Hi, our first customer stacks tobacco cartons straight on the floor, without pallets, and can't find enough clamp-truck drivers for the night shift. I want us to build a driverless forklift with a carton clamp. We're a start-up, so the first trucks have to be working in their hall soon. After that I expect about 30 a year. It's a middle-priced product: the customer pays for uptime, not for looks.

A carton is 1,120 mm wide, 700 deep and 730 high, and weighs 200 kg. The truck takes two at a time, one on top of the other, gripped across the 1,120 width, so 400 kg in all. Stacks stand 100 mm apart. It must set a pair down with its underside up to 4.2 m high, and get there in about half a minute. Doorways are 1.6 m wide and 3.4 m high, and with the clamp lowered it has to pass them however far the arms stand open. The charging bay takes 3.1 m of length, and the floor there takes a 3.5 t truck. Floors are dry, smooth and level. I'd like at least 1.3 m/s and a full 8-hour shift before it goes off to charge by itself.

People walk in the same hall, so it has to satisfy ISO 3691-4. The clamp should hang on an ISO 2328 class 2 fork carriage, so that a site can swap it for another attachment. Our maker is a steel fabricator. They can only get plain steel sections, and there's no money for moulds or castings.

## Design

**Room between the stacks**

The 100 mm gap between stacks settles the layout. Straddle legs under the load would save ballast, but at floor level they would share that gap with the clamp arms. An arm with its tip sensor needs about 62 mm: 4 of facing, 25 of blade, 30 of sensor and a little for toe-in. That leaves 38 mm for a loaded leg, so I choose a counterbalance truck.

It stands on three wheels: two load wheels at x 1,380 and one steered drive wheel at x 280. Three points always touch the floor, so I need no suspension. The load's centre lies at x 2,340, 0.96 m ahead of the load axle, which gives 384 kg·m. Six steel plates of 435 x 260 x 80 weigh 423 kg and sit 1.03 m behind that axle, giving 437 kg·m. Battery and chassis balance the clamp. Stretching the truck to the 3.1 m limit would save about 100 kg of ballast, but would use up all the room in the bay.

**Height through a doorway**

Two mast frames could just reach 4.2 m, with rails about 3 m long and every roller run up to its rail's end. Three frames get there with more than 200 mm of rail still above the rollers, at the cost of another pair of rails and four more rollers. I take three. The main rams lift the middle frame 1,500, and chains lift the inner frame twice that. A ram in the inner frame lifts the carriage a further 1,780, also at 2:1. The total is 4,780.

Rolled mast profile is out of reach, and plain 119 x 50 x 14 channel isn't a stock size. So all six rails are built to that section from 16 mm S355 plate: two flanges are welded right through to a web, and the rail is then milled to 14. This costs more than channel, and before release a trial rail must prove the welds under load. The rollers end 12 mm short of the web, clear of the welds. Rollers of 90 run in the 91 mm between the flanges, and adjustable bronze thrust screws in the roller stubs take the side load.

I budget 175 kg for the inner frame, 80 for the carriage, 510 for the clamp and 195 for the middle frame. The rams then carry (175 + 80 + 510 + 400) x 2 + 195 = 2,525 kg, or 24.8 kN. Two 36 mm rams have 2,036 mm², so they need 122 bar of the pump's 150. At 12 L/min they rise almost 100 mm/s, and the load 0.2 m/s. For buckling I count 2,085 mm from the upper tie to the raised crown: π²EI/L² = 39 kN per ram, against 12.4 kN.

Nobody looks through this mast, so the control cabinet hangs on its back and the rams stand behind the rails.

**Holding cartons by friction**

Swinging arms would be simpler, but their faces stay parallel at one opening only. Mine slide. Each has two slotted 80 mm square sleeves with acetal slides, running on 40 mm square bars. The opening at the middle of the pads goes from 574 to 1,274.

A 50/25 cylinder pulls each arm shut with 1,473 mm² x 13 MPa = 19 kN. I expect about 10 kN to remain at the pads after slide friction, and 7 kN if the slides run dry. Holding 3.9 kN between two arms at 10 kN takes a friction coefficient of 0.20, or 0.28 when dry; rubber on carton should give more. The pads press with about 0.05 MPa; how much the cartons bear has to be asked of the customer.

The blade is 25 mm S355 plate, 520 high. At its root the stress is 10 kN x 470 / (520 x 25²/6) = 87 MPa. The plate yields at 345, but the fatigue of the root weld must still be worked out. The same load turns the blade's middle by about half a degree, and guides and slides give way too, so I set the arms with 1° of toe-in. The arms grip only the lower carton. The upper one stands on it and leans on a 1,750 mm backrest.

The clamp is held by four lined hooks on the carriage bars, 407 over the bars, and shifts 100 mm to either side.

**Driving, steering and stopping**

The drive is bought: a 2.5 kW motor and a 26:1 wheel gearbox. 3,000 rpm / 26 on a 250 mm wheel is 1.5 m/s. Empty, the drive wheel carries about 10 kN by my estimate. Turning it on the spot takes roughly 0.7 x 10.2 kN x 25 mm = 179 N m. The steering gear motor gives 50 N m x 100/20 teeth = 250 N m before losses, and I rate it at 200.

The slewing bearing and both pinion pilots sit in one milled 30 mm carrier, cut in one set-up. It is bolted down on three pads, so the welded chassis can't pull the gears out of line. If the whole laden truck, 3.6 t at most, stood on the two load wheels, each would carry 17.7 kN; the tyres are rated at 2 t.

Safety scanners look out through low slots at front and rear. They don't see the flanks, so a switching rubber edge runs round the sides and tail, and the safety controller limits sideways speed to suit the edge's 15 mm of overtravel. The navigation scanner stands at 2.4 m on a leaning frame, above the lowered load. The mast still hides about 18° on each side of straight ahead, and its hoses a thin strip further out.

A 48 V, 300 Ah battery holds 14.4 kWh; eight hours at a mean of 1.4 kW take 11.2. A contact block on the left side charges the truck at its dock. Driving onto it unaided is to be tested.

**Building thirty a year**

Most of what we make is laser-cut, sawn or folded steel, welded in frames and then painted. None of it needs a mould, a casting or a special section. Plastic parts are turned or milled from acetal. The safety edge needs a T-slot along its whole length. A skirt extruded with that slot would need dies, and our maker can't get the section. So the edge sits in its own maker's stock aluminium rail, screwed to 60 x 10 flat bar along the sides and to folded 5 mm plate at the tail.

The clamp's hoses and cable run up the mast, over a pulley on each side and down to the inner frame. Their length stays the same at any lift. From there they hang in loops to the carriage.

The chassis comes first, then ballast, drive, power plate, hydraulic unit and battery. The mast follows, then the clamp, which is built aside. Covers and tower go on last. For service, the drive lifts out upward with its carrier, load wheels drop out downward with their axles, and forks draw the battery out to the right.

**Against the brief**

- Payload 400 kg: the lift force is met on paper, with 122 of 150 bar. Grip on real cartons and stability at full height are to be tested.
- Height 4.2 m: met, 4.78 m. Time, half a minute: met, 4.2 m / 0.2 m/s = 21 s.
- Doorway 1.6 x 3.4 m: met, 1,385 wide over the fully open arms at any side shift, 3,011 high with mast and clamp lowered.
- Length 3.1 m: met, 2,770 from rear edge to arm tips.
- Mass under 3.5 t: 2.8 t by a first estimate, up to 3.2 t with the parts added up; to be weighed.
- Stacks 100 mm apart: the arms leave 38 mm. Whether navigation holds that is to be tested.
- Speed 1.3 m/s: met, 1.5 m/s. Shift: met if the mean draw is right, to be tested.
- ISO 2328: drawn to class 2 with square lips; to be tried with another attachment.
- ISO 3691-4: missed until the truck checks its grip; the rest is to be assessed. The edge, controller and brake must respond within 0.1 s.
- Price: not costed; parts and labour must be priced before release.
- Uptime: not shown. Wear and repair times have to be worked out, then tried on the first truck.
- First trucks soon: open until the maker and the suppliers give their delivery times.

The weak spots come from my own choices and stay open. Laden, the drive wheel keeps only about 6.8 kN by estimate, so braking is gentle, about 0.9 m/s², and I expect the truck to start on slopes of just under 3 %. It belongs on level floors. The flank rule makes it slow in turns: at 0.09 m/s a quarter turn on the spot takes over 20 s. We must ask the customer whether that pace will do; if not, the flanks need scanners of their own. Grip depends on greased slides: if they run dry, 400 kg could slip and fall from over 4 m where people walk. Before release the truck must measure its real grip and refuse to lift when that is too weak for the slipperiest cartons, and a test with dry slides must prove it. That need is missed so far. The valve block's pressure sensors don't see what the slides lose, so the force has to be measured on the arms, beyond the slides. The sensor, its wiring to the safety controller and the least grip it may accept are still to be worked out, and the model doesn't have them.

design.py (build123d, millimetres) builds the pieces and their assembly, and ends with product, the parts list, where each made piece names the folder of its shop programs. Its other words: bodies: what moves as one, the first standing still; joins: how the copies of a body hold; joints: a tree, each at 0 in the pose drawn; stops: copies that meet at the end of a range; couples: gears, screws, belts and cables; rolls: how it runs on the floor; cables: drawn only; order: each copy with the way it comes from, and how far; show: about six seconds of the product at work; along: threaded on before the wire is fixed; carries: the load of its use; yearly: how many are made in a year; spec: the ratings, loads, sizes and flows of such a product; drives: what moves each axis; tools: tool points with their payload; unit: two parts of one bought reducer or screw. Part 1 of 5:

FILE: design.py
"""Autonomous counterbalance forklift with a three-stage mast and a carton clamp.

x runs forward from the rear face of the body, y to the left, z up from the floor.
The plates of a weldment are dimensioned from that datum, as on its drawing.
"""

from functools import cache
from math import acos, atan2, cos, degrees, hypot, pi, radians, sin, sqrt, tan

from build123d import *


# Chassis
HALF = 510  # half the body's width
WALL = 10
INSIDE = HALF - WALL
PLATE = 20
BELLY = 30  # ground clearance
FLOOR = BELLY + PLATE
WAIST = 558
DECK = 1100
TAIL = 100  # rear end of the side walls
BAY_REAR, BAY_FRONT = 640, 1140
NOSE = 1520
NOSE_X, NOSE_TOP, NOSE_NOTCH = 1480, 245, 160
FRONT_SLOT, NOSE_SILL, REFLECTOR_AT = (-305, 305, 78, 140), (30, 40), (122, 215)
GUARD_Y, GUARD_TOP, GUARD_T, GUARD_R = 330, 265, 6, 10
CHEEK_Y, CHEEK_FRONT = 350, 1300
SILL, DOORWAY = 100, (660, 1090)
BATTERY_RAILS, BATTERY_RAIL_T, BATTERY_Z = (700, 1050), 25, 160  # forks go in over the sill, between the rails
BATTERY = (670, 1080, -435, 480, 620)  # x, y and height
BATTERY_SCREW_Y, DOOR_PIN_Y, POLES, BMS_AT = -452, -493, [(860, -360), (800, -360)], (980, -400)
DOOR_LOCK = (875, 1048)
MAGNET_X = 35  # beside the lock
BALLAST, BALLAST_T, BALLAST_PLATES, WING = (130, 565, 225, 485), 80, 3, (185, 220)  # lies on the wings of the floor plate
BALLAST_SCREWS, BALLAST_SCREW_L = [(215, 330), (525, 445)], BALLAST_PLATES * BALLAST_T + PLATE
REAR_EYE, MAST_EYE = (150, 400), (1200, 1190)  # a crane lifts the truck by eyebolts M20 in the drive plate and shackles in the mast brackets, under a spreader of 1200
LEDGE_FROM, HOOD_SCREW_Y, HOOD_SCREWS = 180, 482, (260, 560)
CHARGE_BOX, CHARGE_AT, CHARGE_Z = (100, 130), (1190, 440), (526, 744)
CHARGE_SCREWS = [(0, -35), (0, 35)]
CHARGE_WAYS, CHARGE_WAY_D = [(CHARGE_AT[1] + y, CHARGE_Z[1] - 40) for y in (-25, 25)], 25
MARKER_AT = (1275, 550)
POWER_WAY, HOSE_WAY, SIGNAL_WAY = (230, 1037), (380, 880), (-400, 1037)  # through the rear bulkhead
MAST_WAY_Y, RISER_AT = 170, (1060, 0)
RISER_WAY, TRAY_Z, TRAY_T, LEAD_WAYS, LEAD_WAY_D = 68, 955, 3, [(y, 990) for y in (300, 0, -300)], 44
REAR_WAY, FRONT_WAY, WAY_R, TAIL_WAY = (140, 60), (200, 120), 25, (100, 250)
CLIP_REACH, BULKHEAD_CLIPS = 13, [(40, 300), (40, 700)]
PLUG_AT, PLUG_L, PLUG_H, PLUG_SCREWS = (-300, 880), 190, 36, [(60, -25), (60, 25)]

# Wheels and drive
WHEEL_D, WHEEL_W, RIM_D, TYRE_FIT = 250, 100, 170, 0.25
AXLE_Z = WHEEL_D / 2
AXLE_X, TRACK = 1380, 415
AXLE_D, KEEPER_T, AXLE_SCREWS = 40, 8, [(-32, 0), (32, 0)]
BEARING_D, BEARING_W = 80, 18  # ball bearing 6208
BEARING_SEAT = BEARING_D - 0.02  # N7
SPACER_L = 14.8
STEER_X = 280
DRIVE_Z, DRIVE_T = 340, 25
DRIVE_TOP = DRIVE_Z + DRIVE_T
PADS, PAD_T, CARRIER_T, RECESS, PILOT = [(-150, 130), (150, 130), (0, -270)], 5, 30, 5, 55
CARRIER_Z, CARRIER_CLAMPS = DRIVE_TOP + PAD_T, [(s * x, y) for s in (1, -1) for x, y in ((105, 158), (85, -235))]
MOTOR_Z, CARRIER_TOP = CARRIER_Z + RECESS, CARRIER_Z + CARRIER_T
SLEW_BORE, SLEW_RACE, SLEW_D, SLEW_H = 160, 226, 295, 35
SLEW_SEAT = SLEW_D + 0.06
SLEW_SCREWS = [(135 * cos(k * pi / 3), 135 * sin(k * pi / 3)) for k in range(6)]
DRIVE_SCREWS = [(92 * sin(k * pi / 3), 92 * cos(k * pi / 3)) for k in range(6)]
WHEEL_SCREWS = [(42 * cos(k * 2 * pi / 5), 42 * sin(k * 2 * pi / 5)) for k in range(5)]
BRAKE_SCREWS = [(56 * cos(k * 2 * pi / 3), 56 * sin(k * 2 * pi / 3)) for k in range(3)]
ENCODER_SCREWS, ANGLE_SCREWS = [(0, -36), (0, 36)], [(-36, 0), (36, 0)]
MODULE, GEAR_TEETH, PINION_TEETH, BACKLASH = 3, 100, 20, 0.15
GEAR_Z, GEAR_W, PINION_Z, PINION_W = 313, 25, 312, 27
GEAR_CENTRES, ENCODER_TURN = MODULE * (GEAR_TEETH + PINION_TEETH) / 2, 36  # the angle encoder stands ten teeth on from the motor
PINION_AT, ANGLE_AT = ((GEAR_CENTRES * sin(radians(a)), -GEAR_CENTRES * cos(radians(a))) for a in (0, ENCODER_TURN))
PINION_BORE, KEY, KEYWAY_TO = 20, 6, 12.8  # DIN 6885
STEER_SCREWS = [(x, y) for x in (-38, 38) for y in (-38, 38)]
LAYSHAFT_Y, STEER_STOPS = 90, [(-154, -72), (154, -72)]
MOTOR_H, BRAKE_H = 250, 48
PUMP_AT, PUMP_SCREWS = (400, 320), [(x, y) for x in (-135, 135) for y in (-80, 80)]
BLOCKING_SOCKETS = [(-100, -20), (-125, -20)]  # coil and spool switch of the hydraulic unit's blocking valve

# Covers
SKIN, SKIN_R = 2, 2
BOW_Y, BOW_T, BOW_R, BOW_LOW, BOW_TOP, BOW_WING = 210, 3, 4, 45, 492, 165
BOW_ANGLE = atan2(TAIL, INSIDE - BOW_Y)
FACET = hypot(TAIL, INSIDE - BOW_Y)
BROW = radians(31)
REAR_SLOT, SLOT_END = (96, 138), 280
TAIL_BRACKET_Y = 85
BOW_SIDE_SCREWS = [(135, z) for z in (112, 235, 470)]
BOW_REAR_SCREWS = [(y, DRIVE_Z + DRIVE_T / 2) for y in (-160, 160)]
REAR_VENT_AT = (105, 265)  # along a facet, and up
STAY_SCREW, WASHER_T = (217, 160), 2
HOOD_LEAN = radians(12.5)
DOOR_H, DOOR_DEEP, DOOR_RAILS, DOOR_RAIL = 548, 23, (60, 500), 30
DOOR_STOPS = [(-430, 415), (430, 415)]
DOOR_HOOK_Y, DOOR_HOOK_T, DOOR_LIFT = 250, 4, 12
PANEL_AT, PANEL_SCREWS, RESET_AT = (-385, 260), [(0, -50), (0, 50)], (-450, 260)
HANDLE_AT, HANDLE_SCREWS = (875, 970), [(-68, 0), (68, 0)]
HOOD_FAN_AT, HOOD_VENT_AT, ANTENNA_AT = (468, 962), (462, 700), (380, -400)
VENT, SMALL_VENT, VENT_RIM = 148, 124, 11.5  # filter vents; 148 takes the standard cut-out of 125
PANEL_HOLE = 22.3  # IEC 60947-5-1
SKIRT_TOP, SKIRT_SIDE, SKIRT_REAR, SKIRT_END = 90, 26, 50, 1500
SKIRT_SCREW_Z, SKIRT_SCREWS, FACET_SCREWS, TAIL_SCREWS = 68, (260, 560, 1100), (60, 250), (-150, 150)
EDGE_H, EDGE_DEEP = 25, 30
EDGE_Z, EDGE_FOOT = BELLY + EDGE_H / 2, [(0, 4.5), (-3, 4.5), (-3, 8.5), (-7, 8.5)]  # half of the T-foot
EDGE_LEAD_X, EDGE_LEAD_ALONG, EDGE_LEAD_Y = 175, 130, 175
PLUG_WAY, LEAD_GROOVE = 18, (9, 7)  # pass an edge's M12 plug, 15 across, and its lead
SKIRT_T, EDGE_RAIL, EDGE_RAIL_T = 5, 16, 2
EDGE_SCREWS = [(30, 350, 700, 1050, 1370), (40, 280), (60, 210, 330)]  # along the left, left corner and rear stretch
SCANNER_SCREWS = [(0, -60), (0, 60)]
REAR_SCANNER_X, FRONT_SCANNER_X = 56, 1426

# Tower
FOOT_T, TOWER_TOP = 10, 2300
LEG_Y, LEG_T, LEG_SKIN, LEG_LEAN = 455, 60, 3, radians(17)
LEG_L = (TOWER_TOP - DECK - FOOT_T) / cos(LEG_LEAN)
LEG_HEEL, LEG_TOE, KNEE, KNEE_R = 700, 1105, 290, 500
RAKE_REAR, RAKE_TOE, RAKE_FRONT = radians(15), radians(43), radians(21)
FOOT_SCREWS = [(675, 465), (900, 471), (1112, 467), (1112, 405)]
LEG_WAY, SPOT_WAY = (800, 423), (470, 1105)
INDICATOR_AT, LEG_STOP_AT, GREEN_AT = (810, 160), (950, 80), (745, 250)
LEG_COVER, LEG_COVER_SCREWS = [(765, 36), (1045, 36), (888, 205), (765, 205)], [(777, 48), (1016, 48), (883, 193), (777, 193)]
CROSSBAR_AT, SPOT_SCREWS = (485, 2075), [(0, -18), (0, 18)]
HEAD_X, HEAD_WAY, HEAD_SCREWS = 420, -75, [(-68, 0), (68, 0)]

# Cabinet and electrics
CABINET_X, CABINET_HALF, CABINET_Z = 788, 305, (1625, 2400)
CABINET_DOOR_SCREWS = [(y, z) for y in (-285, 285) for z in (1700, 2325)]
CABINET_DOOR_T, CABINET_PULL_Z = 3, 2305
CABINET_HOOKS = [(y, 2200) for y in (-285, 285)]
CABINET_FAN_AT, CABINET_VENT_AT, KEY_SWITCH_AT = (885, 2300), (885, 1790), (890, 1890)
CABINET_SCREW_Y, STANDOFF, MOUNT_T = 140, 10, 8
POWER_X, POWER_SCREWS = 630, [(y, z) for y in (-440, 170) for z in (620, 810)]
# Width, height, depth, columns and rows of sockets, and places (y, z) of the electric units
POWER_UNITS = {
    "Motor controller": (200, 150, 70, (7, 1), [(-120, 915), (85, 915)]),
    "Steering controller": (180, 100, 50, (6, 1), [(-330, 915)]),
    "Fuse holder": (170, 90, 60, (4, 1), [(90, 720)]),
    "Main contactor": (150, 90, 70, (3, 1), [(90, 560), (-110, 560)]),
    "Fuse block": (220, 70, 50, (8, 1), [(-125, 720)]),
    "Key relay": (220, 50, 45, (8, 1), [(40, 803)]),
    "Precharge unit": (120, 50, 45, (3, 1), [(-160, 803)]),
    "Converter": (180, 100, 55, (2, 1), [(-345, 720)]),
    "Socket block": (180, 70, 30, (5, 2), [(-330, 560)]),
}
CABINET_UNITS = {
    "Navigation computer": (280, 180, 90, (8, 1), [(-100, 2150)]),
    "Safety controller": (380, 110, 120, (15, 2), [(0, 1880)]),
    "Radio": (130, 110, 45, (3, 1), [(170, 2150)]),
    "Distributor": (240, 60, 80, (8, 1), [(-110, 2000)]),
    "Valve relay": (160, 60, 80, (5, 1), [(140, 2290)]),
    "Terminal block": (180, 50, 45, (6, 1), [(-140, 2290)]),
}
ELECTRIC_UNITS = POWER_UNITS | CABINET_UNITS
BUNDLE = sorted(((9 * i + 4.5 * j, 7.8 * j) for i in range(-3, 4) for j in range(-3, 4) if abs(i + j) < 4), key=lambda p: hypot(*p))  # leads in the riser

# Mast
RAIL_X, RAIL_D, RAIL_W, RAIL_T, FLANGE_BEVEL = 1314, 119, 50, 14, 5
RAIL_REAR, RAIL_FRONT = RAIL_X - RAIL_D / 2, RAIL_X + RAIL_D / 2
STAGE = 56
OUTER_Y = 254
MIDDLE_Y, INNER_Y, CARRIAGE_Y = OUTER_Y - STAGE, OUTER_Y - 2 * STAGE, OUTER_Y - 3 * STAGE
OUTER_Z, MIDDLE_Z, INNER_Z = FLOOR + PLATE, 190, 225
OUTER_L, LIFT_L = 2870, 2780
RAIL_ROLLERS, CARRIAGE_ROLLERS = (90, 990), (580, 1020)
ROLLER_D, ROLLER_RACE, ROLLER_W, PIN_D, PIN_FIT = 90, 60, 23, 40, 0.03
STUB_HOLE, SHOULDER, CAP_T, CAP_SEAT = 25, 7, 11.5, 3
SPIGOT_L, STUB_END, THRUST_T, THRUST_L, THRUST_PLAY = 12, 35, 5, 25, 0.2
THRUST_Z, THRUST_KEY, THRUST_NECK = STAGE - RAIL_T - THRUST_PLAY - THRUST_T, 6, (13, -4)
MAST_SCREWS, MAST_DOWELS = [(x, y) for x in (1180, 1330) for y in (-100, 100)], [(1255, -100), (1255, 100)]
MAST_SWITCH_AT, SWITCH_SCREWS = (1290, -150), [(-32, 0), (32, 0)]
TIES, ANCHOR_TIE_Z, TIE_Y, TIE_IN = (1130, 1670), 2340, 284, 1178
BRACKET_T, BRACKET_FRONT, SHIM_T = 25, CHEEK_FRONT - 5, 3
BRACKET_SCREW = (1250, 1000)
RIB_Z, RIB_REAR = 920, 1205  # the mast brackets' ribs lie behind the cheeks
RAM_X, RAM_Y, RAM_D, RAM_ROD, RAM_L = 1210, 222, 56, 36, 2630
RAM_PORTS, BALANCE_Z = (45, 1180), 1375
HOSE_D, HOSE_PITCH, HOSE_CLAMP = 12, 20, 27  # twin clamps DIN 3015-3, size 1
HOSE_X, HOSE_Y, RAM_HOSE_X = TIE_IN + HOSE_CLAMP / 2, 105, 1158
LOOP_Y, LOOP_Z, BIGHT_Z, PIPE_CLAMPS = 235, 750, 528, (500, 950)
CROWN_T = 25
CROWN_Z = MIDDLE_Z + LIFT_L - CROWN_T
BEAM_X, BEAM_SCREWS = RAM_X - ROLLER_W / 2 - SHOULDER, (-170, -115, 115, 170)
BEAM_HALF, HEAD_FRONT, KEEPER_R = 190, 1233, 68
CHAIN_R, CHAIN_D, SHEAVE_Y, SHEAVE_Z = 55, 12, 110, 2860  # leaf chain BL434, ISO 4347: plates 12 high, pins 18 long
SHEAVE_W, SHEAVE_FLANGE, BUSH_D, BUSH_L, PULLEY_W = 22.5, 1.75, 44, 20, 39
PULLEY_AT, PULLEY_Y, PULLEY_D, HOSE_R, GROOVES = (1295, 2895), 380, 210, 98, (9.5, 9.5 + HOSE_PITCH)
HOSE_ARMS, PULLEY_CAP_D, PULLEY_CAP_T = (2580, 2700), 53, 4
GROOVE_W = HOSE_D + 1
REEVE_Y = PULLEY_Y + SHOULDER + (ROLLER_W - SHEAVE_W + PULLEY_W) / 2  # between the two hoses on a pulley
INNER_TIES, OUTRIGGER_Z = (2520, 2905), 1290
FREE_X, FREE_D, FREE_ROD, FREE_L, FREE_PORT = 1315, 63, 50, 1145, 18
STAY_Z, YOKE_Z, YOKE_PIN, YOKE_W, YOKE_D, FREE_CHAIN_Y = 1240, 1550, 60, 60, 70, 41.5
NUT_H, THIN_NUT_H, TAKE_UP, TENSIONER_L = 14.8, 8, 65, 145  # M16
CLIP_AT, CLIP_GROOVE, CLIP_SLOT = 55, 37.5, 1.85  # DIN 471 40 x 1.75
MAIN_STROKE, FREE_STROKE, FREE_DROP = 1500, 750, 140  # the clamp stands at its travelling height, twice FREE_DROP above its lowest
HEIGHT_ENCODER_AT, HEIGHT_Z, HEIGHT_DEEP, HEIGHT_SCREWS, WIRE_SCREWS = (1448, -170), 192, 72, [(-58, 0), (58, 0)], [(0, -32), (0, 32)]

# Carriage: ISO 2328 class 2, with square lips
FACE_X, BAR_T, BAR_H, BAR_HALF, BAR_LOW, BAR_SPAN, LIP_T, LIP_H = 1540, 40, 100, 320, 400, 407, 16, 13
BAR_REAR, BAR_TOP = FACE_X - BAR_T, BAR_LOW + BAR_SPAN
ANCHOR_PLATE_Z, WIRE_TAB_Z = 640, 740
SHIFT, SHIFT_X, SHIFT_FROM, SHIFT_TO, SHIFT_ENCODER_AT = 100, 1515, -230, 190, (-95, 662)
SHIFT_D, SHIFT_BORE, GRIP_D, GRIP_BORE = 50, 40, 60, 50

# Clamp
CLAMP_Z, CLAMP_X, CLAMP_HALF, CLAMP_H = 600, 1545, 480, 510
CLAMP_FRONT = CLAMP_X + PLATE
HOOK_Y, HOOK_L, HOOK_PLAY, LINER, HOOK_SCREWS, HOOK_SCREW_Z = 160, 100, 0.2, 5, (-30, 30), 26
HOOK_T, HOOK_SEAT, HOOK_NIPPLE = 42, 30, (-LIP_T / 2, 14)
GUIDES = (210, -115)  # heights of one arm's guides above the clamp's middle
GUIDE_X, GUIDE, WEB_T = 1640, 40, 12
SLEEVE, SLEEVE_T, SLEEVE_FROM, SLEEVE_L, SLEEVE_SLOT = 80, 8, -220, 790, 22
SLIDE_L, SLIDE_LIPS, SLIDE_PLAY, SLIDE_AT, SLIDE_SHIM_W, SLIDE_SHIM_T = 600, (11, 7), 1.5, 305, 38, 3
SLIDE_CHAMFER, SLIDE_LEAD, PEGS, PEG_SLOT = 10, (10, 2), [(0, -40), (0, 40)], (11.5, 8.5)
ARM_Y, ARM_H, ARM_ROOT, ARM_TIP, POST_W = 580, 520, 1870, 2690, 50
POST_REAR, POST_TAPER, ARM_EYE, ARM_EYE_D = GUIDE_X - 30, 100, (1825, 215), 40
RELIEF, SEAT_W, SEAT_R, ROD_POCKET = 5, SLEEVE + 1, 10, 46
POST_CLAMPS = [(1745, 140), (1745, -180), (1745, -20), (1640, -35)]  # hold the post on the mill
ROOT_BEVELS = (16, 7)  # inside and outside of the blade's butt weld, 45 degrees
GUSSET_T, GUSSET_H, GUSSET_L, GUSSET_BEVEL = 20, 80, 360, 8
ARM_SLOTS, SLOT_FROM, SLOT_TO = (-172, 0, 172), 2035, 2550
BLADE_T, FACING_T, FACING_H, ARM_CLOSE, ARM_OPEN = 25, 4, 154, 256, 94
TOE_IN = 1  # degrees; the rated grip bends the arms parallel
GRIP_Z, GRIP_FROM, GRIP_FLOAT, COLLAR, ROLL_PIN = 35, -190, 1, 10, (-24, 0)  # clamp cylinders
LUG_T, LUG_W, LUG_HOLE, LUG_CHEEK_T = 25, 50, 24, 8
BALL_R, BALL_D, BALL_H, CONE_D, CONE_H = 27, 36, 6.3, 31, 7.5  # DIN 6319 C and D for M20
CASTLE_H, CASTLE_HEX, CASTLE_D = 22, 16, 28  # DIN 935 M20
CYLINDER_END, PISTON, GLAND, PORT = 18, 30, 40, 24
SHIFT_L, GRIP_L = (CYLINDER_END + PISTON + GLAND + stroke for stroke in (2 * SHIFT, ARM_CLOSE + ARM_OPEN))
TIP_X, TIP_SCREWS = 2618, [(-55, 0), (55, 0)]
CONDUIT_Z, CONDUIT = -62, (1880, 2570)
SHELF_T, SHELF_HALF = 15, 212
POST_SEAT, SHELF_LEG = 195, 42  # the shelves narrow at the sensor post, so that the shut arm clears the sensor on its foot
SHELF_Z = (CLAMP_Z - CLAMP_H / 2 - SHELF_T, CLAMP_Z + CLAMP_H / 2)
SHELF_TOP = SHELF_Z[1] + SHELF_T
REST_X, REST_T, REST_HALF, REST_Z, REST_SCREWS = 1980, 4, 205, (300, 2050), (-155, 155)
POST_X, POST, POST_Z, POST_SCREWS = 1820, (100, 50), (320, 2330), (-25, 25)
STALK_T, STALKS, STALK_AT, SENSOR_SCREWS = 8, (1380, 2140), (1930, -415), [(-15, 0), (15, 0)]
POST_Y, POST_CLIPS, ARM_CLIPS = -POST_SEAT - POST[1], [(POST_X - 10, z) for z in (1220, 1480, 2000, 2255)], [(1709, z) for z in (120, 220)]
FOOT_Z, SLIDER_T, SLIDER_W, LOW_SENSOR_AT, LOW_SENSOR_T = 200, 5, 90, (0, 245), 21
BUTTONS, BUTTON_D, BUTTON_L, SLIDER_TRAVEL, GLIDE_H = (420, 520), 12, 8.5, 100, 10  # the floor pushes the post's foot up
VALVE_AT, VALVE_H, VALVE_SCREWS, VALVE_PORTS = (1630, -50), 80, [(0, -92), (0, 92)], [(2, y) for y in (60, 20, -20, -60)]
BOX_AT, BOX, BOX_SCREWS = (1700, 165, 1000), (200, 130, 70), [(-55, 0), (15, 0)]
STAND_SCREWS = [(1655, 110), (1655, 180)]
LID_SCREWS = [(x, y) for x in (-92, 92) for y in (-57, 57)]
BOARD, BOARD_T, BOARD_Z, BOARD_SCREWS = (150, 80), 1.6, 12, [(x, y) for x in (-70, 70) for y in (-35, 35)]
GLANDS = (-50, -25, 0, 20, 40, 60)  # along the box's underside
ARM_ENCODER_AT, ARM_WIRE_X = (120, GRIP_Z + 10), 1595

PITCH = {3: 0.5, 4: 0.7, 5: 0.8, 6: 1, 8: 1.25, 10: 1.5, 12: 1.75, 16: 2, 20: 2.5, 22: 1.5}
HEADS = {3: (5.5, 2.5), 4: (7, 3), 5: (8.5, 4), 6: (10, 5), 8: (13, 6), 10: (16, 8), 12: (18, 10), 16: (24, 14), 20: (30, 17)}  # ISO 4762: head, key
SCREWS = {  # thread and length; those in metal are set with thread lock
    "Axle screw": (8, 20), "Carrier screw": (16, 60), "Slewing screw": (10, 45), "Drive screw": (10, 90), "Wheel screw": (12, 30),
    "Brake screw": (6, 60), "Encoder screw": (4, 10), "Steering screw": (8, 30), "Pinion screw": (6, 16), "Pump screw": (10, 25),
    "Battery screw": (12, 30), "Plug screw": (6, 45), "Power plate screw": (8, 25), "Unit screw": (6, 16), "Scanner screw": (5, 12), "Contact screw": (6, 16),
    "Skirt screw": (6, 20), "Tail screw": (6, 10), "Cover screw": (8, 20), "Hood screw": (8, 16), "Door screw": (8, 16),
    "Fitting screw": (4, 10), "Tower screw": (10, 20), "Head screw": (6, 16), "Spot screw": (6, 12), "Cabinet screw": (10, 35),
    "Cabinet door screw": (8, 12), "Mast foot screw": (16, 40), "Mast bracket screw": (20, 45), "Ram screw": (10, 40), "Rod screw": (16, 70), "Barrel screw": (16, 45),
    "Beam screw": (12, 40), "Cap screw": (8, 20), "Hook screw": (12, 50), "Hose screw": (6, 35), "Wire encoder screw": (5, 12),
    "Backrest screw": (8, 20), "Post screw": (8, 20), "Sensor screw": (4, 16), "Tip screw": (6, 35), "Valve screw": (8, 25),
    "Stand screw": (8, 16), "Box screw": (5, 10), "Lid screw": (4, 30), "Board screw": (3, 8), "Switch screw": (5, 12), "Button screw": (5, 16), "Low sensor screw": (4, 25),
}
BUTTON_HEADS = {"Clip screw": (5, 8, 9.5, 3), "Leg cover screw": (4, 8, 7.6, 2.5), "Edge screw": (4, 8, 7.6, 2.5)}  # ISO 7380: thread, length, head, key
SOCKET_H = 12  # M12 connectors, IEC 61076-2-101

CUT = Mode.SUBTRACT
X, Y, Z = Vector(1, 0, 0), Vector(0, 1, 0), Vector(0, 0, 1)
SIDES = (1, -1)  # left, right
OVER = Rot(180, 0, 0)


# Places

def level(z):
    """A plate that lies flat, with its underside at z."""
    return Pos(0, 0, z)


def levels(z, t):
    """A flat plate on the left, and the same turned over on the right."""
    return [level(z), level(z + t) * OVER]


def side(y):
    """A plate sketched in x and z, with its left face at y."""
    return Pos(0, y, 0) * Rot(90, 0, 0)


def sides(y, t):
    """Left and right plate, with their outer faces y from the middle."""
    return [side(y), side(t - y)]


def across(x):
    """A plate sketched in y and z, with its rear face at x."""
    return Location(Plane.YZ.offset(x))


def aim(point, way):
    """At a point, with z along way; y points up where way is level."""
    return Location(Plane(point, X if abs(way.Z) > 0.99 else Z.cross(way), way))


def at(place, points, z=0, under=False):
    """Places on a hole pattern, z along the place's own axis; under turns them over."""
    return [place * Pos(x, y, z) * Rot(180 * under, 0, 0) for x, y in points]


def mirrored(points):
    return [(x, s * y) for s in SIDES for x, y in points]


def facet(s, along, z):
    """On the outside of the rear cover's left or right facet."""
    return aim((along * sin(BOW_ANGLE), s * (BOW_Y + along * cos(BOW_ANGLE)), z), Vector(-cos(BOW_ANGLE), s * sin(BOW_ANGLE), 0))


def ears(width):
    return [(8 - width / 2, 0), (width / 2 - 8, 0)]


def vent_screws(size):
    return [(0, s * (size / 2 - 5)) for s in SIDES]


def sockets(name):
    """Where an electric unit's sockets are, row by row from the truck's left."""
    w, _, _, (columns, rows), _ = ELECTRIC_UNITS[name]
    return [((w - 44) * ((c + 0.5) / columns - 0.5), 26 * (r - (rows - 1) / 2)) for r in range(rows) for c in range(columns)]


# Features

def span(x0, x1, y0, y1, r=0, mode=Mode.ADD):
    with Locations(((x0 + x1) / 2, (y0 + y1) / 2)):
        if r:
            RectangleRounded(abs(x1 - x0), abs(y1 - y0), r, mode=mode)
        else:
            Rectangle(abs(x1 - x0), abs(y1 - y0), mode=mode)


def window(centre, w, h, r):
    with Locations(centre):
        RectangleRounded(w, h, r, mode=CUT)


def holes(d, points, about=(0, 0)):
    with Locations(*[(x + about[0], y + about[1]) for x, y in points]):
        Circle(d / 2, mode=CUT)


def outline(corners):
    """A sketch through corners (x, y) or (x, y, radius)."""
    with BuildSketch() as shape:
        Polygon(*[c[:2] for c in corners], align=None)
        for x, y, r in (c for c in corners if len(c) == 3):
            fillet(shape.vertices().sort_by_distance((x, y, 0))[0], r)
    return shape.sketch


def about_x(corners):
    return corners + [(c[0], -c[1], *c[2:]) for c in reversed(corners)]


def about_y(corners):
    return corners + [(-c[0], *c[1:]) for c in reversed(corners)]


def parallel(points, gaps):
    """The line that runs to the left of the one through points, by a gap for each stretch."""
    points = [Vector(p) for p in points]
    left = [Z.cross(b - a).normalized() for a, b in zip(points, points[1:])]
    moves = [left[0] * gaps[0]]
    for a, b, p, q in zip(left, left[1:], gaps, gaps[1:]):
        c = a.dot(b)
        moves.append((a * (p - q * c) + b * (q - p * c)) / (1 - c * c))
    return [((p + m).X, (p + m).Y) for p, m in zip(points, moves + [left[-1] * gaps[-1]])]


def folded(points, t, r):
    """The section of a bent sheet that lies to the left of the line through points; r is the inside radius."""
    face, back = list(points), parallel(points, [t] * (len(points) - 1))
    for k in range(1, len(points) - 1):
        a, b, c = (Vector(p) for p in points[k - 1:k + 2])
        turns_left = (b - a).cross(c - b).Z > 0
        face[k], back[k] = (*face[k], r + t * turns_left), (*back[k], r + t * (not turns_left))
    return outline(face + back[::-1])


def tray(w, h, deep):
    """A door skin with its face on z = 0 and four edges folded back."""
    relief = 2 * (SKIN + SKIN_R)
    for plane, a, b in ((Plane.XZ, w, h), (Plane.YZ, h, w)):
        extrude(plane * folded([(a / 2, -deep), (a / 2, 0), (-a / 2, 0), (-a / 2, -deep)], SKIN, SKIN_R), (b - relief) / 2, both=True)


def vent_cutout(size):
    with BuildSketch() as shape:
        RectangleRounded(size - 2 * VENT_RIM, size - 2 * VENT_RIM, 2)
        with Locations(*vent_screws(size)):
            Circle(4.5 / 2)
    return shape.sketch


def pull_cutout():
    with BuildSketch() as shape:
        RectangleRounded(122, 36, 4)
        with Locations(*HANDLE_SCREWS):
            Circle(4.5 / 2)
    return shape.sketch


def turned(profile, mode=Mode.ADD):
    """Revolves corners (diameter, z) about z."""
    revolve(Plane.XZ * outline([(c[0] / 2, *c[1:]) for c in profile]), Axis.Z, mode=mode)


def block(x0, x1, y0, y1, z0, z1, r=0, mode=Mode.ADD):
    with BuildSketch(Plane.XY.offset(z0)) as shape:
        span(x0, x1, y0, y1, r)
    extrude(shape.sketch, z1 - z0, mode=mode)


def disc(d, z0, z1, points=((0, 0),), mode=Mode.ADD):
    with Locations(*[(x, y, (z0 + z1) / 2) for x, y in points]):
        Cylinder(d / 2, abs(z1 - z0), mode=mode)


def bore(d, z0, z1, points=((0, 0),)):
    disc(d, z0, z1, points, CUT)


def boss(d, height, places):
    with Locations(*places):
        Cylinder(d / 2, height, align=(Align.CENTER, Align.CENTER, Align.MIN))


def drilled(d, depth, places, point=False):
    top = (Align.CENTER, Align.CENTER, Align.MAX)
    with Locations(*places):
        Cylinder(d / 2, depth, align=top, mode=CUT)
    if point:
        with Locations(*[p * Pos(0, 0, -depth) for p in places]):
            Cone(0, d / 2, d / 2 / tan(radians(59)), align=top, mode=CUT)


def tapped(d, depth, places):
    """Blind threads; the core hole goes three pitches deeper."""
    drilled(d - PITCH[d], depth + 3 * PITCH[d], places, point=True)
    drilled(d, depth, places)


def socket(*places):
    """Keyed M12 sockets."""
    boss(12, SOCKET_H, places)
    drilled(8.5, 7, [p * level(SOCKET_H) for p in places])
    boss(1.5, SOCKET_H, [p * Pos(4.2, 0) for p in places])


def gear_outline(teeth):
    """Involute teeth of 20 degrees, the first on +x."""
    pitch = MODULE * teeth / 2
    base, root, tip = pitch * cos(radians(20)), pitch - 1.25 * MODULE, pitch + MODULE
    start = max(base, root)

    def spot(k, s, r):
        roll = acos(min(base / r, 1))
        half = (pi * MODULE / 2 - BACKLASH) / (2 * pitch) + tan(radians(20)) - radians(20) - tan(roll) + roll
        return r * cos(2 * pi * k / teeth + s * half), r * sin(2 * pi * k / teeth + s * half)

    edges = []
    for k in range(teeth):
        for s in SIDES:
            edges += [Edge.make_three_point_arc(*(spot(k, s, r) for r in (a, (a + b) / 2, b))) for a, b in ((start, pitch), (pitch, tip))]
            if start > root:
                edges.append(Edge.make_line(spot(k, s, root), spot(k, s, start)))
        edges += [Edge.make_line(spot(k, -1, tip), spot(k, 1, tip)), Edge.make_line(spot(k, 1, root), spot(k + 1, -1, root))]
    return Face(Wire.combine(edges)[0])


# Chassis

def make_floor_plate():
    with BuildPart() as part:
        with BuildSketch():
            add(outline(about_x([(BAY_REAR, WING[1], 20), (*WING, 20), (WING[0], INSIDE), (BAY_FRONT, INSIDE), (BAY_FRONT, GUARD_Y), (NOSE_X + WALL, GUARD_Y)])))
            for s in SIDES:
                window((AXLE_X, s * GUARD_Y), 100, 2 * KEEPER_T + 24, 5)  # passes the axle's keeper
                window((sum(BATTERY_RAILS) / 2, s * 230), 220, 360, 40)  # airs and drains the battery bay
            holes(16, MAST_SCREWS)
            holes(12, MAST_DOWELS)
            holes(20, mirrored(BALLAST_SCREWS))
            holes(5, SCANNER_SCREWS, (FRONT_SCANNER_X, 0))
        extrude(amount=PLATE)
    return part.part


def wall_outline():
    with BuildSketch() as shape:
        add(outline([(TAIL + 4, BELLY), (NOSE, BELLY), (NOSE, GUARD_TOP, GUARD_R + GUARD_T), (BAY_FRONT, GUARD_TOP, 10), (BAY_FRONT, DECK),
                     (BAY_REAR, DECK), (BAY_REAR, WAIST), (TAIL, WAIST), (TAIL, SKIRT_TOP + 5), (TAIL + 4, SKIRT_TOP + 1)]))
        holes(9, BOW_SIDE_SCREWS)
        holes(7, [(x, SKIRT_SCREW_Z) for x in SKIRT_SCREWS])
        with Locations((EDGE_LEAD_X, BELLY)):
            SlotCenterToCenter(2 * (EDGE_Z - BELLY), PLUG_WAY, rotation=90, mode=CUT)  # the edge's lead is laid in from below
    return shape.sketch


def make_left_wall():
    with BuildPart() as part:
        with BuildSketch():
            add(wall_outline())
            with Locations((858, 275)), GridLocations(0, 22, 1, 7):
                SlotOverall(150, 10, mode=CUT)  # battery vent
        extrude(amount=WALL)
    return part.part


def make_right_wall():
    with BuildPart() as part:
        with BuildSketch():
            add(wall_outline())
            span(*DOORWAY, SILL, DECK, mode=CUT)
        extrude(amount=WALL)
    return part.part


def make_rear_bulkhead():
    with BuildPart() as part:
        with BuildSketch():
            span(-INSIDE, INSIDE, FLOOR, DECK - WALL)
            for way in (POWER_WAY, HOSE_WAY, SIGNAL_WAY):
                window(way, *REAR_WAY, WAY_R)
            holes(6, PLUG_SCREWS, PLUG_AT)
            holes(8, POWER_SCREWS)
        extrude(amount=PLATE)
    return part.part


def make_front_bulkhead():
    with BuildPart() as part:
        with BuildSketch():
            span(-INSIDE, INSIDE, FLOOR, DECK - WALL)
            for s in SIDES:
                window((s * MAST_WAY_Y, HOSE_WAY[1]), *FRONT_WAY, WAY_R)
            holes(CHARGE_WAY_D, CHARGE_WAYS)
            holes(LEAD_WAY_D, LEAD_WAYS)
            holes(5, about_y(BULKHEAD_CLIPS))
        extrude(amount=WALL)
    return part.part


def make_deck():
    with BuildPart() as part:
        with BuildSketch():
            span(BAY_REAR, BAY_FRONT, -INSIDE, INSIDE)
            span(*DOORWAY, -INSIDE, DOOR_DEEP + 2 - HALF, mode=CUT)
            holes(10, mirrored(FOOT_SCREWS))
            holes(LEAD_WAY_D, mirrored([LEG_WAY]))
            holes(RISER_WAY, [RISER_AT])
        extrude(amount=WALL)
    return part.part


def make_cable_riser():
    with BuildPart() as part:
        with BuildSketch():
            Circle(80 / 2)
            Circle(74 / 2, mode=CUT)
        extrude(amount=CABINET_Z[0] - DECK - 3)
    return part.part


def make_cable_tray():
    """Keeps the leads off the battery; they are tied down through its slots."""
    with BuildPart() as part:
        rear, front = BAY_REAR + PLATE, BAY_FRONT - WALL
        with BuildSketch():
            add(outline([(rear, -455), (front, -455), (front, 370), (front - 130, 370, 20), (front - 130, 490, 10), (rear, 490)]))
            window((760, POWER_WAY[0] - 5), 70, 100, WAY_R)  # passes the battery's leads
            with Locations((900, 0)), GridLocations(120, 60, 2, 13):
                SlotOverall(40, 8, mode=CUT)
        extrude(amount=TRAY_T)
    return part.part


def make_drive_plate():
    with BuildPart() as part:
        with BuildSketch():
            add(outline(about_x([(BOW_T, BOW_Y - 10), (TAIL + 8, INSIDE - 16), (BOW_WING + 5, INSIDE - 16), (BOW_WING + 5, INSIDE), (BAY_REAR, INSIDE)])))
            holes(SLEW_D + 15, [(STEER_X, 0)])  # the whole drive is let down through these four
            window((STEER_X, 100), 200, 150, 15)
            holes(80, [PINION_AT, ANGLE_AT], (STEER_X, 0))
            holes(16, PADS, (STEER_X, 0))
            holes(10, PUMP_SCREWS, PUMP_AT)
            holes(52, mirrored(BALLAST_SCREWS))  # pass the screws and their driver
            holes(20, mirrored([REAR_EYE]))
            holes(30, mirrored([TAIL_WAY]))
        extrude(amount=DRIVE_T)
        tapped(8, 20, [aim((BOW_T, y, z - DRIVE_Z), -X) for y, z in BOW_REAR_SCREWS])
    return part.part


def make_carrier_pad():
    return spacer(44, 18, PAD_T)


def make_drive_carrier():
    """The bearing's seat and both pinions' pilots are cut in one set-up. It stands on three pads, so the welded chassis can't bend it."""
    with BuildPart() as part:
        with BuildSketch():
            add(outline(about_y([(175, 175, 25), (175, -180, 25), (45, -295, 25)])))
            holes(SLEW_RACE + 8, [(0, 0)])
            holes(11, SLEW_SCREWS)
            holes(17.5, PADS)
            holes(PILOT, [PINION_AT, ANGLE_AT])
            holes(8, STEER_SCREWS, PINION_AT)
            holes(6.6, CARRIER_CLAMPS)  # hold it on the mill
        extrude(amount=CARRIER_T)
        bore(SLEW_SEAT, 0, RECESS)
        tapped(4, 10, at(Pos(*ANGLE_AT, CARRIER_T), ANGLE_SCREWS))
    return part.part


def make_steering_stop():
    """The gearbox case meets it 3 degrees past full lock."""
    with BuildPart() as part:
        disc(30, WHEEL_D + 8 - DRIVE_Z, 0)
    return part.part


def make_axle_plate():
    with BuildPart() as part:
        with BuildSketch():
            rear, front, low, top = BAY_FRONT - AXLE_X, NOSE - GUARD_T - AXLE_X, BELLY - AXLE_Z, GUARD_TOP - GUARD_T - AXLE_Z
            add(outline([(rear, low), (front, low), (front, top, GUARD_R + 2), (rear, top)]))
            with Locations((0, AXLE_D / 2 - AXLE_Z)):
                SlotOverall(2 * AXLE_Z, AXLE_D + 0.5, rotation=90, mode=CUT)  # wheel and axle drop out downward
            holes(8, AXLE_SCREWS)
        extrude(amount=PLATE)
    return part.part


def make_wheel_guard():
    with BuildPart() as part:
        extrude(folded([(NOSE, BELLY), (NOSE, GUARD_TOP), (BAY_FRONT, GUARD_TOP)], GUARD_T, GUARD_R), INSIDE - GUARD_Y)
    return part.part


def make_cheek():
    with BuildPart() as part:
        with BuildSketch():
            add(outline([(BAY_FRONT, GUARD_TOP), (CHEEK_FRONT + 50, GUARD_TOP), (CHEEK_FRONT, GUARD_TOP + 60, 60), (CHEEK_FRONT, DECK, 10), (BAY_FRONT, DECK)]))
            holes(22, [BRACKET_SCREW])
            holes(12, [MARKER_AT])
        extrude(amount=PLATE)
    return part.part


def make_nose_plate():
    with BuildPart() as part:
        with BuildSketch():
            span(-GUARD_Y, GUARD_Y, FLOOR, NOSE_TOP)
            span(*FRONT_SLOT, 10, CUT)
            for s in SIDES:
                span(s * (CARRIAGE_Y - PLATE - 6), s * (CARRIAGE_Y + 6), NOSE_NOTCH, NOSE_TOP + 10, 5, CUT)  # take the lowered carriage
            holes(5, HEIGHT_SCREWS, (HEIGHT_ENCODER_AT[1], HEIGHT_Z))
        extrude(amount=WALL)
    return part.part


def make_nose_sill():
    with BuildPart() as part:
        add(tube(*NOSE_SILL, 3, 2 * GUARD_Y))
        drilled(6, 3, [aim((0, -NOSE_SILL[1] / 2, GUARD_Y), -Y)])  # vent for welding
    return part.part


def make_battery_rail():
    """From the door: a step for its pin, a lead-in, the battery's seat and an end stop."""
    with BuildPart() as part:
        step, stop = DOOR_DEEP + 5 - HALF, BATTERY[3] + 1
        extrude(outline([(-INSIDE, FLOOR), (INSIDE, FLOOR), (INSIDE, BATTERY_Z + 40), (stop, BATTERY_Z + 40), (stop, BATTERY_Z), (step + 15, BATTERY_Z), (step, BATTERY_Z - 8),
                         (step, SILL), (-INSIDE, SILL)]), BATTERY_RAIL_T)
        tapped(12, 24, [aim((BATTERY_SCREW_Y, BATTERY_Z, BATTERY_RAIL_T / 2), Y)])
        drilled(6, 16, [aim((DOOR_PIN_Y, SILL, BATTERY_RAIL_T / 2), Y)], point=True)
    return part.part


def make_hood_ledge():
    with BuildPart() as part:
        block(LEDGE_FROM, BAY_REAR, HOOD_SCREW_Y - INSIDE, INSIDE - HOOD_SCREW_Y, -20, 0)
        bore(8, -20, 0, [(x, 0) for x in HOOD_SCREWS])
    return part.part


def make_lock_lug():
    with BuildPart() as part:
        with BuildSketch():
            span(-15, MAGNET_X + 15, -15, DECK - WALL - DOOR_LOCK[1])
            holes(10, [(0, 0)])
            holes(6, [(MAGNET_X, 0)])
        extrude(amount=WALL)
    return part.part


def make_charge_box():
    with BuildPart() as part:
        with BuildSketch():
            RectangleRounded(*CHARGE_BOX, 8)
            window((0, 0), CHARGE_BOX[0] - 8, CHARGE_BOX[1] - 8, 4)
        extrude(amount=CHARGE_Z[1] - CHARGE_Z[0])
        drilled(CHARGE_WAY_D, 4, [aim((-CHARGE_BOX[0] / 2, y - CHARGE_AT[1], z - CHARGE_Z[0]), -X) for y, z in CHARGE_WAYS])
    return part.part


def make_charge_box_cap():
    with BuildPart() as part:
        with BuildSketch():
            RectangleRounded(*CHARGE_BOX, 8)
            holes(6.6, CHARGE_SCREWS)
        extrude(amount=4)
    return part.part


def make_ballast_plate():
    with BuildPart() as part:
        with BuildSketch():
            span(*BALLAST, 15)
            holes(22, BALLAST_SCREWS)
        extrude(amount=BALLAST_T)
    return part.part


# Wheels and steering

def make_wheel_hub():
    with BuildPart() as part:
        d, end, seat = RIM_D + TYRE_FIT, WHEEL_W / 2, WHEEL_W / 2 - BEARING_W  # the tyre band is pressed on
        half = [(70, seat), (BEARING_SEAT, seat), (BEARING_SEAT, end - 1), (BEARING_D + 2, end), (d - 2, end), (d, end - 1)]
        turned(about_x(half))
    return part.part


def make_drive_rim():
    with BuildPart() as part:
        d = RIM_D + TYRE_FIT
        turned([(42, 0), (d - 2, 0), (d, 1), (d, WHEEL_W - 1), (d - 2, WHEEL_W), (142, WHEEL_W), (140, WHEEL_W - 1), (140, 15), (40, 15), (40, 1)])
        bore(13.5, 0, 15, WHEEL_SCREWS)
    return part.part


def make_wheel_axle():
    with BuildPart() as part:
        d, end = AXLE_D - PIN_FIT, INSIDE - GUARD_Y - 2
        turned([(0, 0), (d - 2, 0), (d, 1), (d, end - 1), (d - 2, end), (0, end)])
        tapped(8, 18, [OVER])
    return part.part


def make_axle_keeper():
    with BuildPart() as part:
        with BuildSketch():
            SlotOverall(88, 30)
            holes(9, [(0, 0), *AXLE_SCREWS])
        extrude(amount=KEEPER_T)
    return part.part


def spacer(outside, inside, length):
    with BuildPart() as part:
        turned([(inside, 0), (outside, 0), (outside, length), (inside, length)])
    return part.part


def make_wheel_spacer():
    return spacer(50, AXLE_D + 0.5, SPACER_L)


def make_bearing_spacer():
    return spacer(50, AXLE_D + 0.5, WHEEL_W - 2 * BEARING_W)


def make_steering_gear():
    with BuildPart() as part:
        extrude(gear_outline(GEAR_TEETH), GEAR_W, dir=Z)
        seat, pilot = MOTOR_Z - SLEW_H - GEAR_Z, SLEW_BORE - 0.04
        turned([(0, GEAR_W), (210, GEAR_W), (210, seat), (pilot, seat), (pilot, seat + 5), (pilot - 2, seat + 6), (0, seat + 6)])
        bore(60, 0, seat + 6)
        bore(11, 0, seat, DRIVE_SCREWS)
    return part.part


def make_steering_pinion():
    with BuildPart() as part:
        extrude(gear_outline(PINION_TEETH), PINION_W, dir=Z)
        bore(PINION_BORE, 0, PINION_W)
        block(0, KEYWAY_TO, -KEY / 2, KEY / 2, 0, PINION_W, mode=CUT)
    return part.part


# Covers

def bow(inset=0):
    """The rear cover's line in plan, from left to right."""
    return parallel(about_x([(BOW_WING, INSIDE), (TAIL, INSIDE), (0, BOW_Y)]), [inset] * 5)


def make_rear_cover():
    with BuildPart() as part:
        rise, flat = sin(BOW_ANGLE) * tan(BROW), (3, FACET - 8)
        top = BOW_TOP + flat[1] * rise
        extrude(level(BOW_LOW) * folded(bow(), BOW_T, BOW_R), top - BOW_LOW)
        for z0, z1 in ((BOW_LOW, REAR_SLOT[1]), (BOW_TOP, top)):
            block(-1, 8, -BOW_Y, BOW_Y, z0, z1, mode=CUT)
        for s in SIDES:
            with BuildSketch(Plane(facet(s, 0, 0)).offset(1)):
                add(outline([(s * 6, BOW_TOP), (-s * flat[0], BOW_TOP), (-s * flat[1], top), (s * 6, top)]))
                span(s * 6, -s * SLOT_END, BOW_LOW, REAR_SLOT[1])
                with Locations((-s * REAR_VENT_AT[0], REAR_VENT_AT[1])):
                    add(vent_cutout(SMALL_VENT))
            extrude(amount=-10, mode=CUT)
        drilled(10.5, BOW_T, [aim((x, s * INSIDE, z), s * Y) for s in SIDES for x, z in BOW_SIDE_SCREWS])  # clinch nuts M8
        drilled(9, BOW_T, [aim((0, y, z), -X) for y, z in BOW_REAR_SCREWS] + [facet(s, *STAY_SCREW) for s in SIDES])
    return part.part


def make_tail_strip():
    """Closes the rear cover under the scanner's slot."""
    with BuildPart() as part:
        end = facet(1, SLOT_END, 0).position
        extrude(level(BOW_LOW) * folded(about_x([(end.X, end.Y), (0, BOW_Y)]), BOW_T, BOW_R), REAR_SLOT[0] - BOW_LOW)
        drilled(7, BOW_T, [p * OVER for k in (1, 2, 3) for p in SKIRT_HOLES[k]])
        drilled(PLUG_WAY, BOW_T, [p * OVER for p in EDGE_LEADS[1:4]])
    return part.part


def make_rear_brow():
    with BuildPart() as part:
        extrude(outline(about_x([(0, BOW_Y), (TAIL / cos(BROW), INSIDE - 1)])), BOW_T)
    return part.part


def make_scanner_shelf():
    with BuildPart() as part:
        with BuildSketch():
            add(outline(about_x([(BOW_T, 130), (TAIL + 5, TAIL_BRACKET_Y + 10, 5)])))
            holes(5, SCANNER_SCREWS, (REAR_SCANNER_X, 0))
        extrude(amount=FLOOR - BOW_LOW)
    return part.part


def make_tail_bracket():
    """Carries scanner shelf and skirt from the rear cover, round the scanner's fan."""
    with BuildPart() as part:
        neck, low, high = REAR_SCANNER_X + 16, FLOOR + 24, REAR_SLOT[1] + 4
        with BuildSketch():
            add(outline([(BOW_T, FLOOR), (TAIL + 2, FLOOR), (TAIL + 2, high + 40), (30, DRIVE_Z - 10), (BOW_T, DRIVE_Z - 10), (BOW_T, high), (neck, high, 8), (neck, low, 8), (BOW_T, low)]))
        extrude(amount=WALL)
    return part.part


def make_corner_stay():
    """Ties the tail strip's corner up to the facet, round the scanner's fan."""
    with BuildPart() as part:
        low, high = REAR_SLOT[0] - 4, REAR_SLOT[1] + 4
        extrude(outline([(0, low - 30), (52, low - 30, 20), (52, high + 36, 20), (0, high + 36), (0, high), (30, high, 8), (30, low, 8), (0, low)]), SHELF_T)
        tapped(8, 20, [aim((0, STAY_SCREW[1], SHELF_T / 2), -X)])
    return part.part


def make_hood():
    with BuildPart() as part:
        lip, bend = HOOD_SCREW_Y - 15, SKIN + SKIN_R + 1
        extrude(across(TAIL) * folded(about_y([(lip, WAIST), (HALF, WAIST), (HALF, DECK)]), SKIN, SKIN_R), BAY_REAR - TAIL - 2)
        low, high = (TAIL + (z - WAIST) * tan(HOOD_LEAN) for z in (WAIST + bend, DECK - bend))
        extrude(Plane.XZ * outline([(0, WAIST - 1), (low, WAIST - 1), (low, WAIST + bend), (high, DECK - bend), (high, DECK + 1), (0, DECK + 1)]), HALF + 1, both=True, mode=CUT)
        for s, (x, z) in zip(SIDES, (HOOD_VENT_AT, HOOD_FAN_AT)):
            extrude(aim((x, s * HALF, z), s * Y) * vent_cutout(VENT), -SKIN, mode=CUT)
        drilled(10, SKIN, at(level(WAIST + SKIN), mirrored([(x, HOOD_SCREW_Y) for x in HOOD_SCREWS])))
        drilled(PANEL_HOLE, SKIN, at(level(DECK), [ANTENNA_AT]))
    return part.part


def tube(w, h, wall, length):
    """A length of hollow section along z."""
    with BuildPart() as part:
        with BuildSketch():
            RectangleRounded(w, h, 2 * wall)
            window((0, 0), w - 2 * wall, h - 2 * wall, wall)
        extrude(amount=length)
    return part.part


def make_door_rail():
    with BuildPart() as part:
        add(tube(DOOR_RAIL, DOOR_RAIL, 2, 2 * (HALF - SKIN)))
        drilled(6, 2, [aim((0, -DOOR_RAIL / 2, 100), -Y)])  # vent for welding
    return part.part

def make_door_boss():
    return spacer(20, 8, DOOR_DEEP)


def door_hook(reach):
    """Hangs a door while its screws are out; x runs inward from the door."""
    with BuildPart() as part:
        extrude(outline([(0, 0), (reach, 0), (reach + 2, 2 - DOOR_LIFT), (reach + 10, 2 - DOOR_LIFT, 2), (reach + 10, 12, 5), (0, 12)]), DOOR_HOOK_T / 2, both=True)
    return part.part


def make_door_hook():
    return door_hook(DOOR_DEEP + DOOR_RAIL + 1)


def make_rear_door():
    with BuildPart() as part:
        tray(2 * HALF, DOOR_H, DOOR_DEEP)
        with BuildSketch(Plane((0, -DOOR_H / 2, 0))):
            with Locations(*DOOR_STOPS, RESET_AT):
                Circle(PANEL_HOLE / 2)
            with Locations(*[(0, y) for y in DOOR_RAILS]):
                Circle(9 / 2)
            with Locations(PANEL_AT):
                RectangleRounded(36, 84, 2)
                with Locations(*PANEL_SCREWS):
                    Circle(4.5 / 2)
        extrude(amount=-SKIN, mode=CUT)
    return part.part


def make_battery_door():
    with BuildPart() as part:
        tray(DOORWAY[1] - DOORWAY[0] - 5, DECK - SILL, DOOR_DEEP)
        with BuildSketch(Plane((-sum(DOORWAY) / 2, -(DECK + SILL) / 2, 0))):
            with Locations(DOOR_LOCK):
                Circle(9 / 2)
            with Locations(HANDLE_AT):
                add(pull_cutout())
            with Locations((DOOR_LOCK[0], 1002)), GridLocations(260, 26, 2, 5):
                SlotOverall(76, 9)  # vents
        extrude(amount=-SKIN, mode=CUT)
        drilled(7, SKIN, [aim((x - sum(DOORWAY) / 2, (SILL - DECK) / 2, -HALF - DOOR_PIN_Y), -Y) for x in BATTERY_RAILS])
    return part.part


SKIRT_WIDTHS = [SKIRT_SIDE, SKIRT_REAR, SKIRT_REAR, SKIRT_REAR, SKIRT_SIDE]
SKIRT_IN = about_x([(SKIRT_END, HALF), (TAIL + WALL * tan(BOW_ANGLE), HALF), (0, BOW_Y)])
SKIRT_OUT, EDGE_OUT = (parallel(SKIRT_IN, [-w - more for w in SKIRT_WIDTHS]) for more in (0, EDGE_DEEP))


def skirt_place(k):
    """Stretch k of the skirt, from the left front: x outward, y up, z back along it."""
    a, b = Vector(SKIRT_IN[k]), Vector(SKIRT_IN[k + 1])
    return aim(b + Z * BELLY, (a - b).normalized())


def edge_slot(k):
    return [(SKIRT_WIDTHS[k] + x, EDGE_H / 2 - y) for x, y in about_x(EDGE_FOOT)]


def skirt_section(k):
    """Flat bar along the sides; at the tail a plate that is folded outward to carry the edge's rail."""
    seat, top = SKIRT_WIDTHS[k] - EDGE_RAIL, SKIRT_TOP - BELLY
    if SKIRT_WIDTHS[k] == SKIRT_SIDE:
        return outline([(0, 0), (seat, 0), (seat, top), (0, top)])
    return folded([(0, top), (0, EDGE_H + 1), (seat - SKIRT_T, EDGE_H + 1), (seat - SKIRT_T, 0)], SKIRT_T, SKIRT_T)


def skirt_plan(k, inner=SKIRT_IN, outer=SKIRT_OUT):
    """The mitred outline (x, z) of stretch k, with a joint gap at each end."""
    corners = [(skirt_place(k).inverse() * Pos(*p)).position for p in (inner[k + 1], outer[k + 1], outer[k], inner[k])]
    return [(p.X, p.Z + gap) for p, gap in zip(corners, (1, 1, -1, -1))]


SKIRT_HOLES = [
    [aim((x, HALF, SKIRT_SCREW_Z), -Y) for x in SKIRT_SCREWS],
    [facet(1, along, SKIRT_SCREW_Z) * OVER for along in FACET_SCREWS],
    [aim((0, y, SKIRT_SCREW_Z), X) for y in TAIL_SCREWS],
    [facet(-1, along, SKIRT_SCREW_Z) * OVER for along in FACET_SCREWS],
    [aim((x, -HALF, SKIRT_SCREW_Z), Y) for x in SKIRT_SCREWS],
]
EDGE_LEADS = [aim((EDGE_LEAD_X, HALF, EDGE_Z), -Y), facet(1, EDGE_LEAD_ALONG, EDGE_Z) * OVER, aim((0, EDGE_LEAD_Y, EDGE_Z), X),
              facet(-1, EDGE_LEAD_ALONG, EDGE_Z) * OVER, aim((EDGE_LEAD_X, -HALF, EDGE_Z), Y)]
# Where the heads of the edge rails' screws sit, pointing outward; those on the right are the left ones turned over
EDGE_HOLES = [[skirt_place(k) * Pos(SKIRT_WIDTHS[k] - EDGE_RAIL + EDGE_RAIL_T, EDGE_H / 2, z) * Rot(0, 90, 0) for z in along] for k, along in enumerate(EDGE_SCREWS)]
EDGE_HOLES += [[level(2 * EDGE_Z) * OVER * p for p in places] for places in (EDGE_HOLES[1], EDGE_HOLES[0])]


def skirt(k):
    with BuildPart() as part:
        extrude(skirt_section(k), SKIRT_END, both=True)
        extrude(Plane.XZ * outline(skirt_plan(k)), SKIRT_TOP, both=True, mode=Mode.INTERSECT)
        drilled(6, 10, [skirt_place(k).inverse() * p for p in SKIRT_HOLES[k]])
        drilled(4, 12, [skirt_place(k).inverse() * p for p in EDGE_HOLES[k]])
        drilled(PLUG_WAY, SKIRT_WIDTHS[k], [skirt_place(k).inverse() * EDGE_LEADS[k]])
    return part.part


def make_left_skirt():
    return skirt(0)


def make_left_corner_skirt():
    return skirt(1)


def make_rear_skirt():
    return skirt(2)


def make_right_corner_skirt():
    return skirt(3)


def make_right_skirt():
    return skirt(4)


# Tower

def leg_end(depth):
    """How far along the leaning leg a level cut moves, at a depth under the outer face."""
    return depth * tan(LEG_LEAN)


def leg_front(v):
    return LEG_TOE - min(v, KNEE) * tan(RAKE_TOE) - max(v - KNEE, 0) * tan(RAKE_FRONT), v


def leg_outline(depth):
    low, top = leg_end(depth + LEG_SKIN), LEG_L + leg_end(depth)
    return outline([leg_front(low), (*leg_front(KNEE), KNEE_R), leg_front(top), *[(LEG_HEEL - v * tan(RAKE_REAR), v) for v in (top, low)]])


def make_leg_outer_skin():
    with BuildPart() as part:
        with BuildSketch():
            add(leg_outline(0))
            holes(PANEL_HOLE, [INDICATOR_AT, LEG_STOP_AT])
        extrude(amount=LEG_SKIN)
    return part.part


def make_leg_inner_skin():
    with BuildPart() as part:
        with BuildSketch():
            add(leg_outline(LEG_T - LEG_SKIN))
            holes(PANEL_HOLE, [GREEN_AT])
            holes(64, [INDICATOR_AT, LEG_STOP_AT])  # hand holes for the nuts and plugs
            holes(4, LEG_COVER_SCREWS)
            holes(20, [SPOT_WAY])
        extrude(amount=LEG_SKIN)
    return part.part


def make_leg_cover():
    with BuildPart() as part:
        with BuildSketch():
            add(outline([(*corner, 8) for corner in LEG_COVER]))
            holes(4.5, LEG_COVER_SCREWS)
        extrude(amount=LEG_SKIN)
    return part.part


def make_leg_rear_strip():
    with BuildPart() as part:
        edges = (LEG_SKIN, LEG_T - LEG_SKIN)
        top = LEG_L - LEG_SKIN * sin(RAKE_REAR)
        extrude(outline([((v + leg_end(d)) / cos(RAKE_REAR), d) for v, order in ((0, edges), (top, edges[::-1])) for d in order]), LEG_SKIN)
    return part.part


def make_left_leg_strip():
    with BuildPart() as part:
        extrude(level(LEG_SKIN) * folded([leg_front(v) for v in (-10, KNEE, LEG_L + 30)], LEG_SKIN, KNEE_R), LEG_T - 2 * LEG_SKIN)
        for v, rake, lift, scrap in ((0, RAKE_TOE, LEG_SKIN * sin(RAKE_TOE), -50), (LEG_L, RAKE_FRONT, 0, 50)):
            with BuildSketch(Plane((*leg_front(v), 0), (-sin(rake), cos(rake), 0), (cos(rake), sin(rake), 0))):
                add(outline([((lift + leg_end(d)) / cos(rake), d) for d in (0, LEG_T)] + [(scrap, LEG_T), (scrap, 0)]))
            extrude(amount=2 * LEG_SKIN, both=True, mode=CUT)
    return part.part


def make_right_leg_strip():
    with BuildPart() as part:
        mirror(make_left_leg_strip(), Plane.XY)
    return part.part


def make_tower_foot():
    with BuildPart() as part:
        with BuildSketch():
            span(BAY_REAR + 18, BAY_FRONT - 2, 385, 484, 10)
            holes(11, FOOT_SCREWS)
            holes(52, [LEG_WAY])
        extrude(amount=FOOT_T)
    return part.part


def make_tower_cap():
    with BuildPart() as part:
        with BuildSketch():
            RectangleRounded(160, 200, 25)
            holes(6, HEAD_SCREWS)
            holes(20, [(0, HEAD_WAY)])
        extrude(amount=FOOT_T)
    return part.part


CROSSBAR_HALF = LEG_Y - LEG_T / cos(LEG_LEAN) - (CROSSBAR_AT[1] - DECK - FOOT_T) * tan(LEG_LEAN)


def make_tower_crossbar():
    with BuildPart() as part:
        with BuildSketch(Plane.XZ):
            RectangleRounded(80, 40, 6)
            window((0, 0), 74, 34, 3)
        extrude(amount=CROSSBAR_HALF + 20, both=True)
        extrude(Plane.YZ * outline(about_y([(CROSSBAR_HALF - z * tan(LEG_LEAN), z) for z in (-25, 25)])), 50, both=True, mode=Mode.INTERSECT)
        bore(6.6, 0, 20, SPOT_SCREWS)
        bore(12, -20, 0, SPOT_SCREWS)  # pass the screws' heads
    return part.part


# Cabinet and mounting plates

CABINET_SCREWS = [(s * CABINET_SCREW_Y, z + PLATE / 2) for z in (TIES[1], ANCHOR_TIE_Z) for s in SIDES]


def make_cabinet_shell():
    with BuildPart() as part:
        line = about_x([(CABINET_X, 35 - CABINET_HALF), (CABINET_X, -CABINET_HALF), (BAY_FRONT, -CABINET_HALF)])
        extrude(level(CABINET_Z[0] + SKIN) * folded(line, SKIN, SKIN_R), CABINET_Z[1] - CABINET_Z[0] - 2 * SKIN)
        for s, (x, z) in zip(SIDES, (CABINET_VENT_AT, CABINET_FAN_AT)):
            extrude(aim((x, s * CABINET_HALF, z), s * Y) * vent_cutout(VENT), -SKIN, mode=CUT)
        drilled(PANEL_HOLE, SKIN, at(side(-CABINET_HALF), [KEY_SWITCH_AT]))
        drilled(11, SKIN, at(across(BAY_FRONT), CABINET_SCREWS))
        drilled(10.5, SKIN, at(across(CABINET_X + SKIN), CABINET_DOOR_SCREWS))  # clinch nuts M8
        for y, z in CABINET_HOOKS:
            block(CABINET_X, CABINET_X + SKIN, y - 4, y + 4, z, z + DOOR_LIFT + 14, mode=CUT)
    return part.part
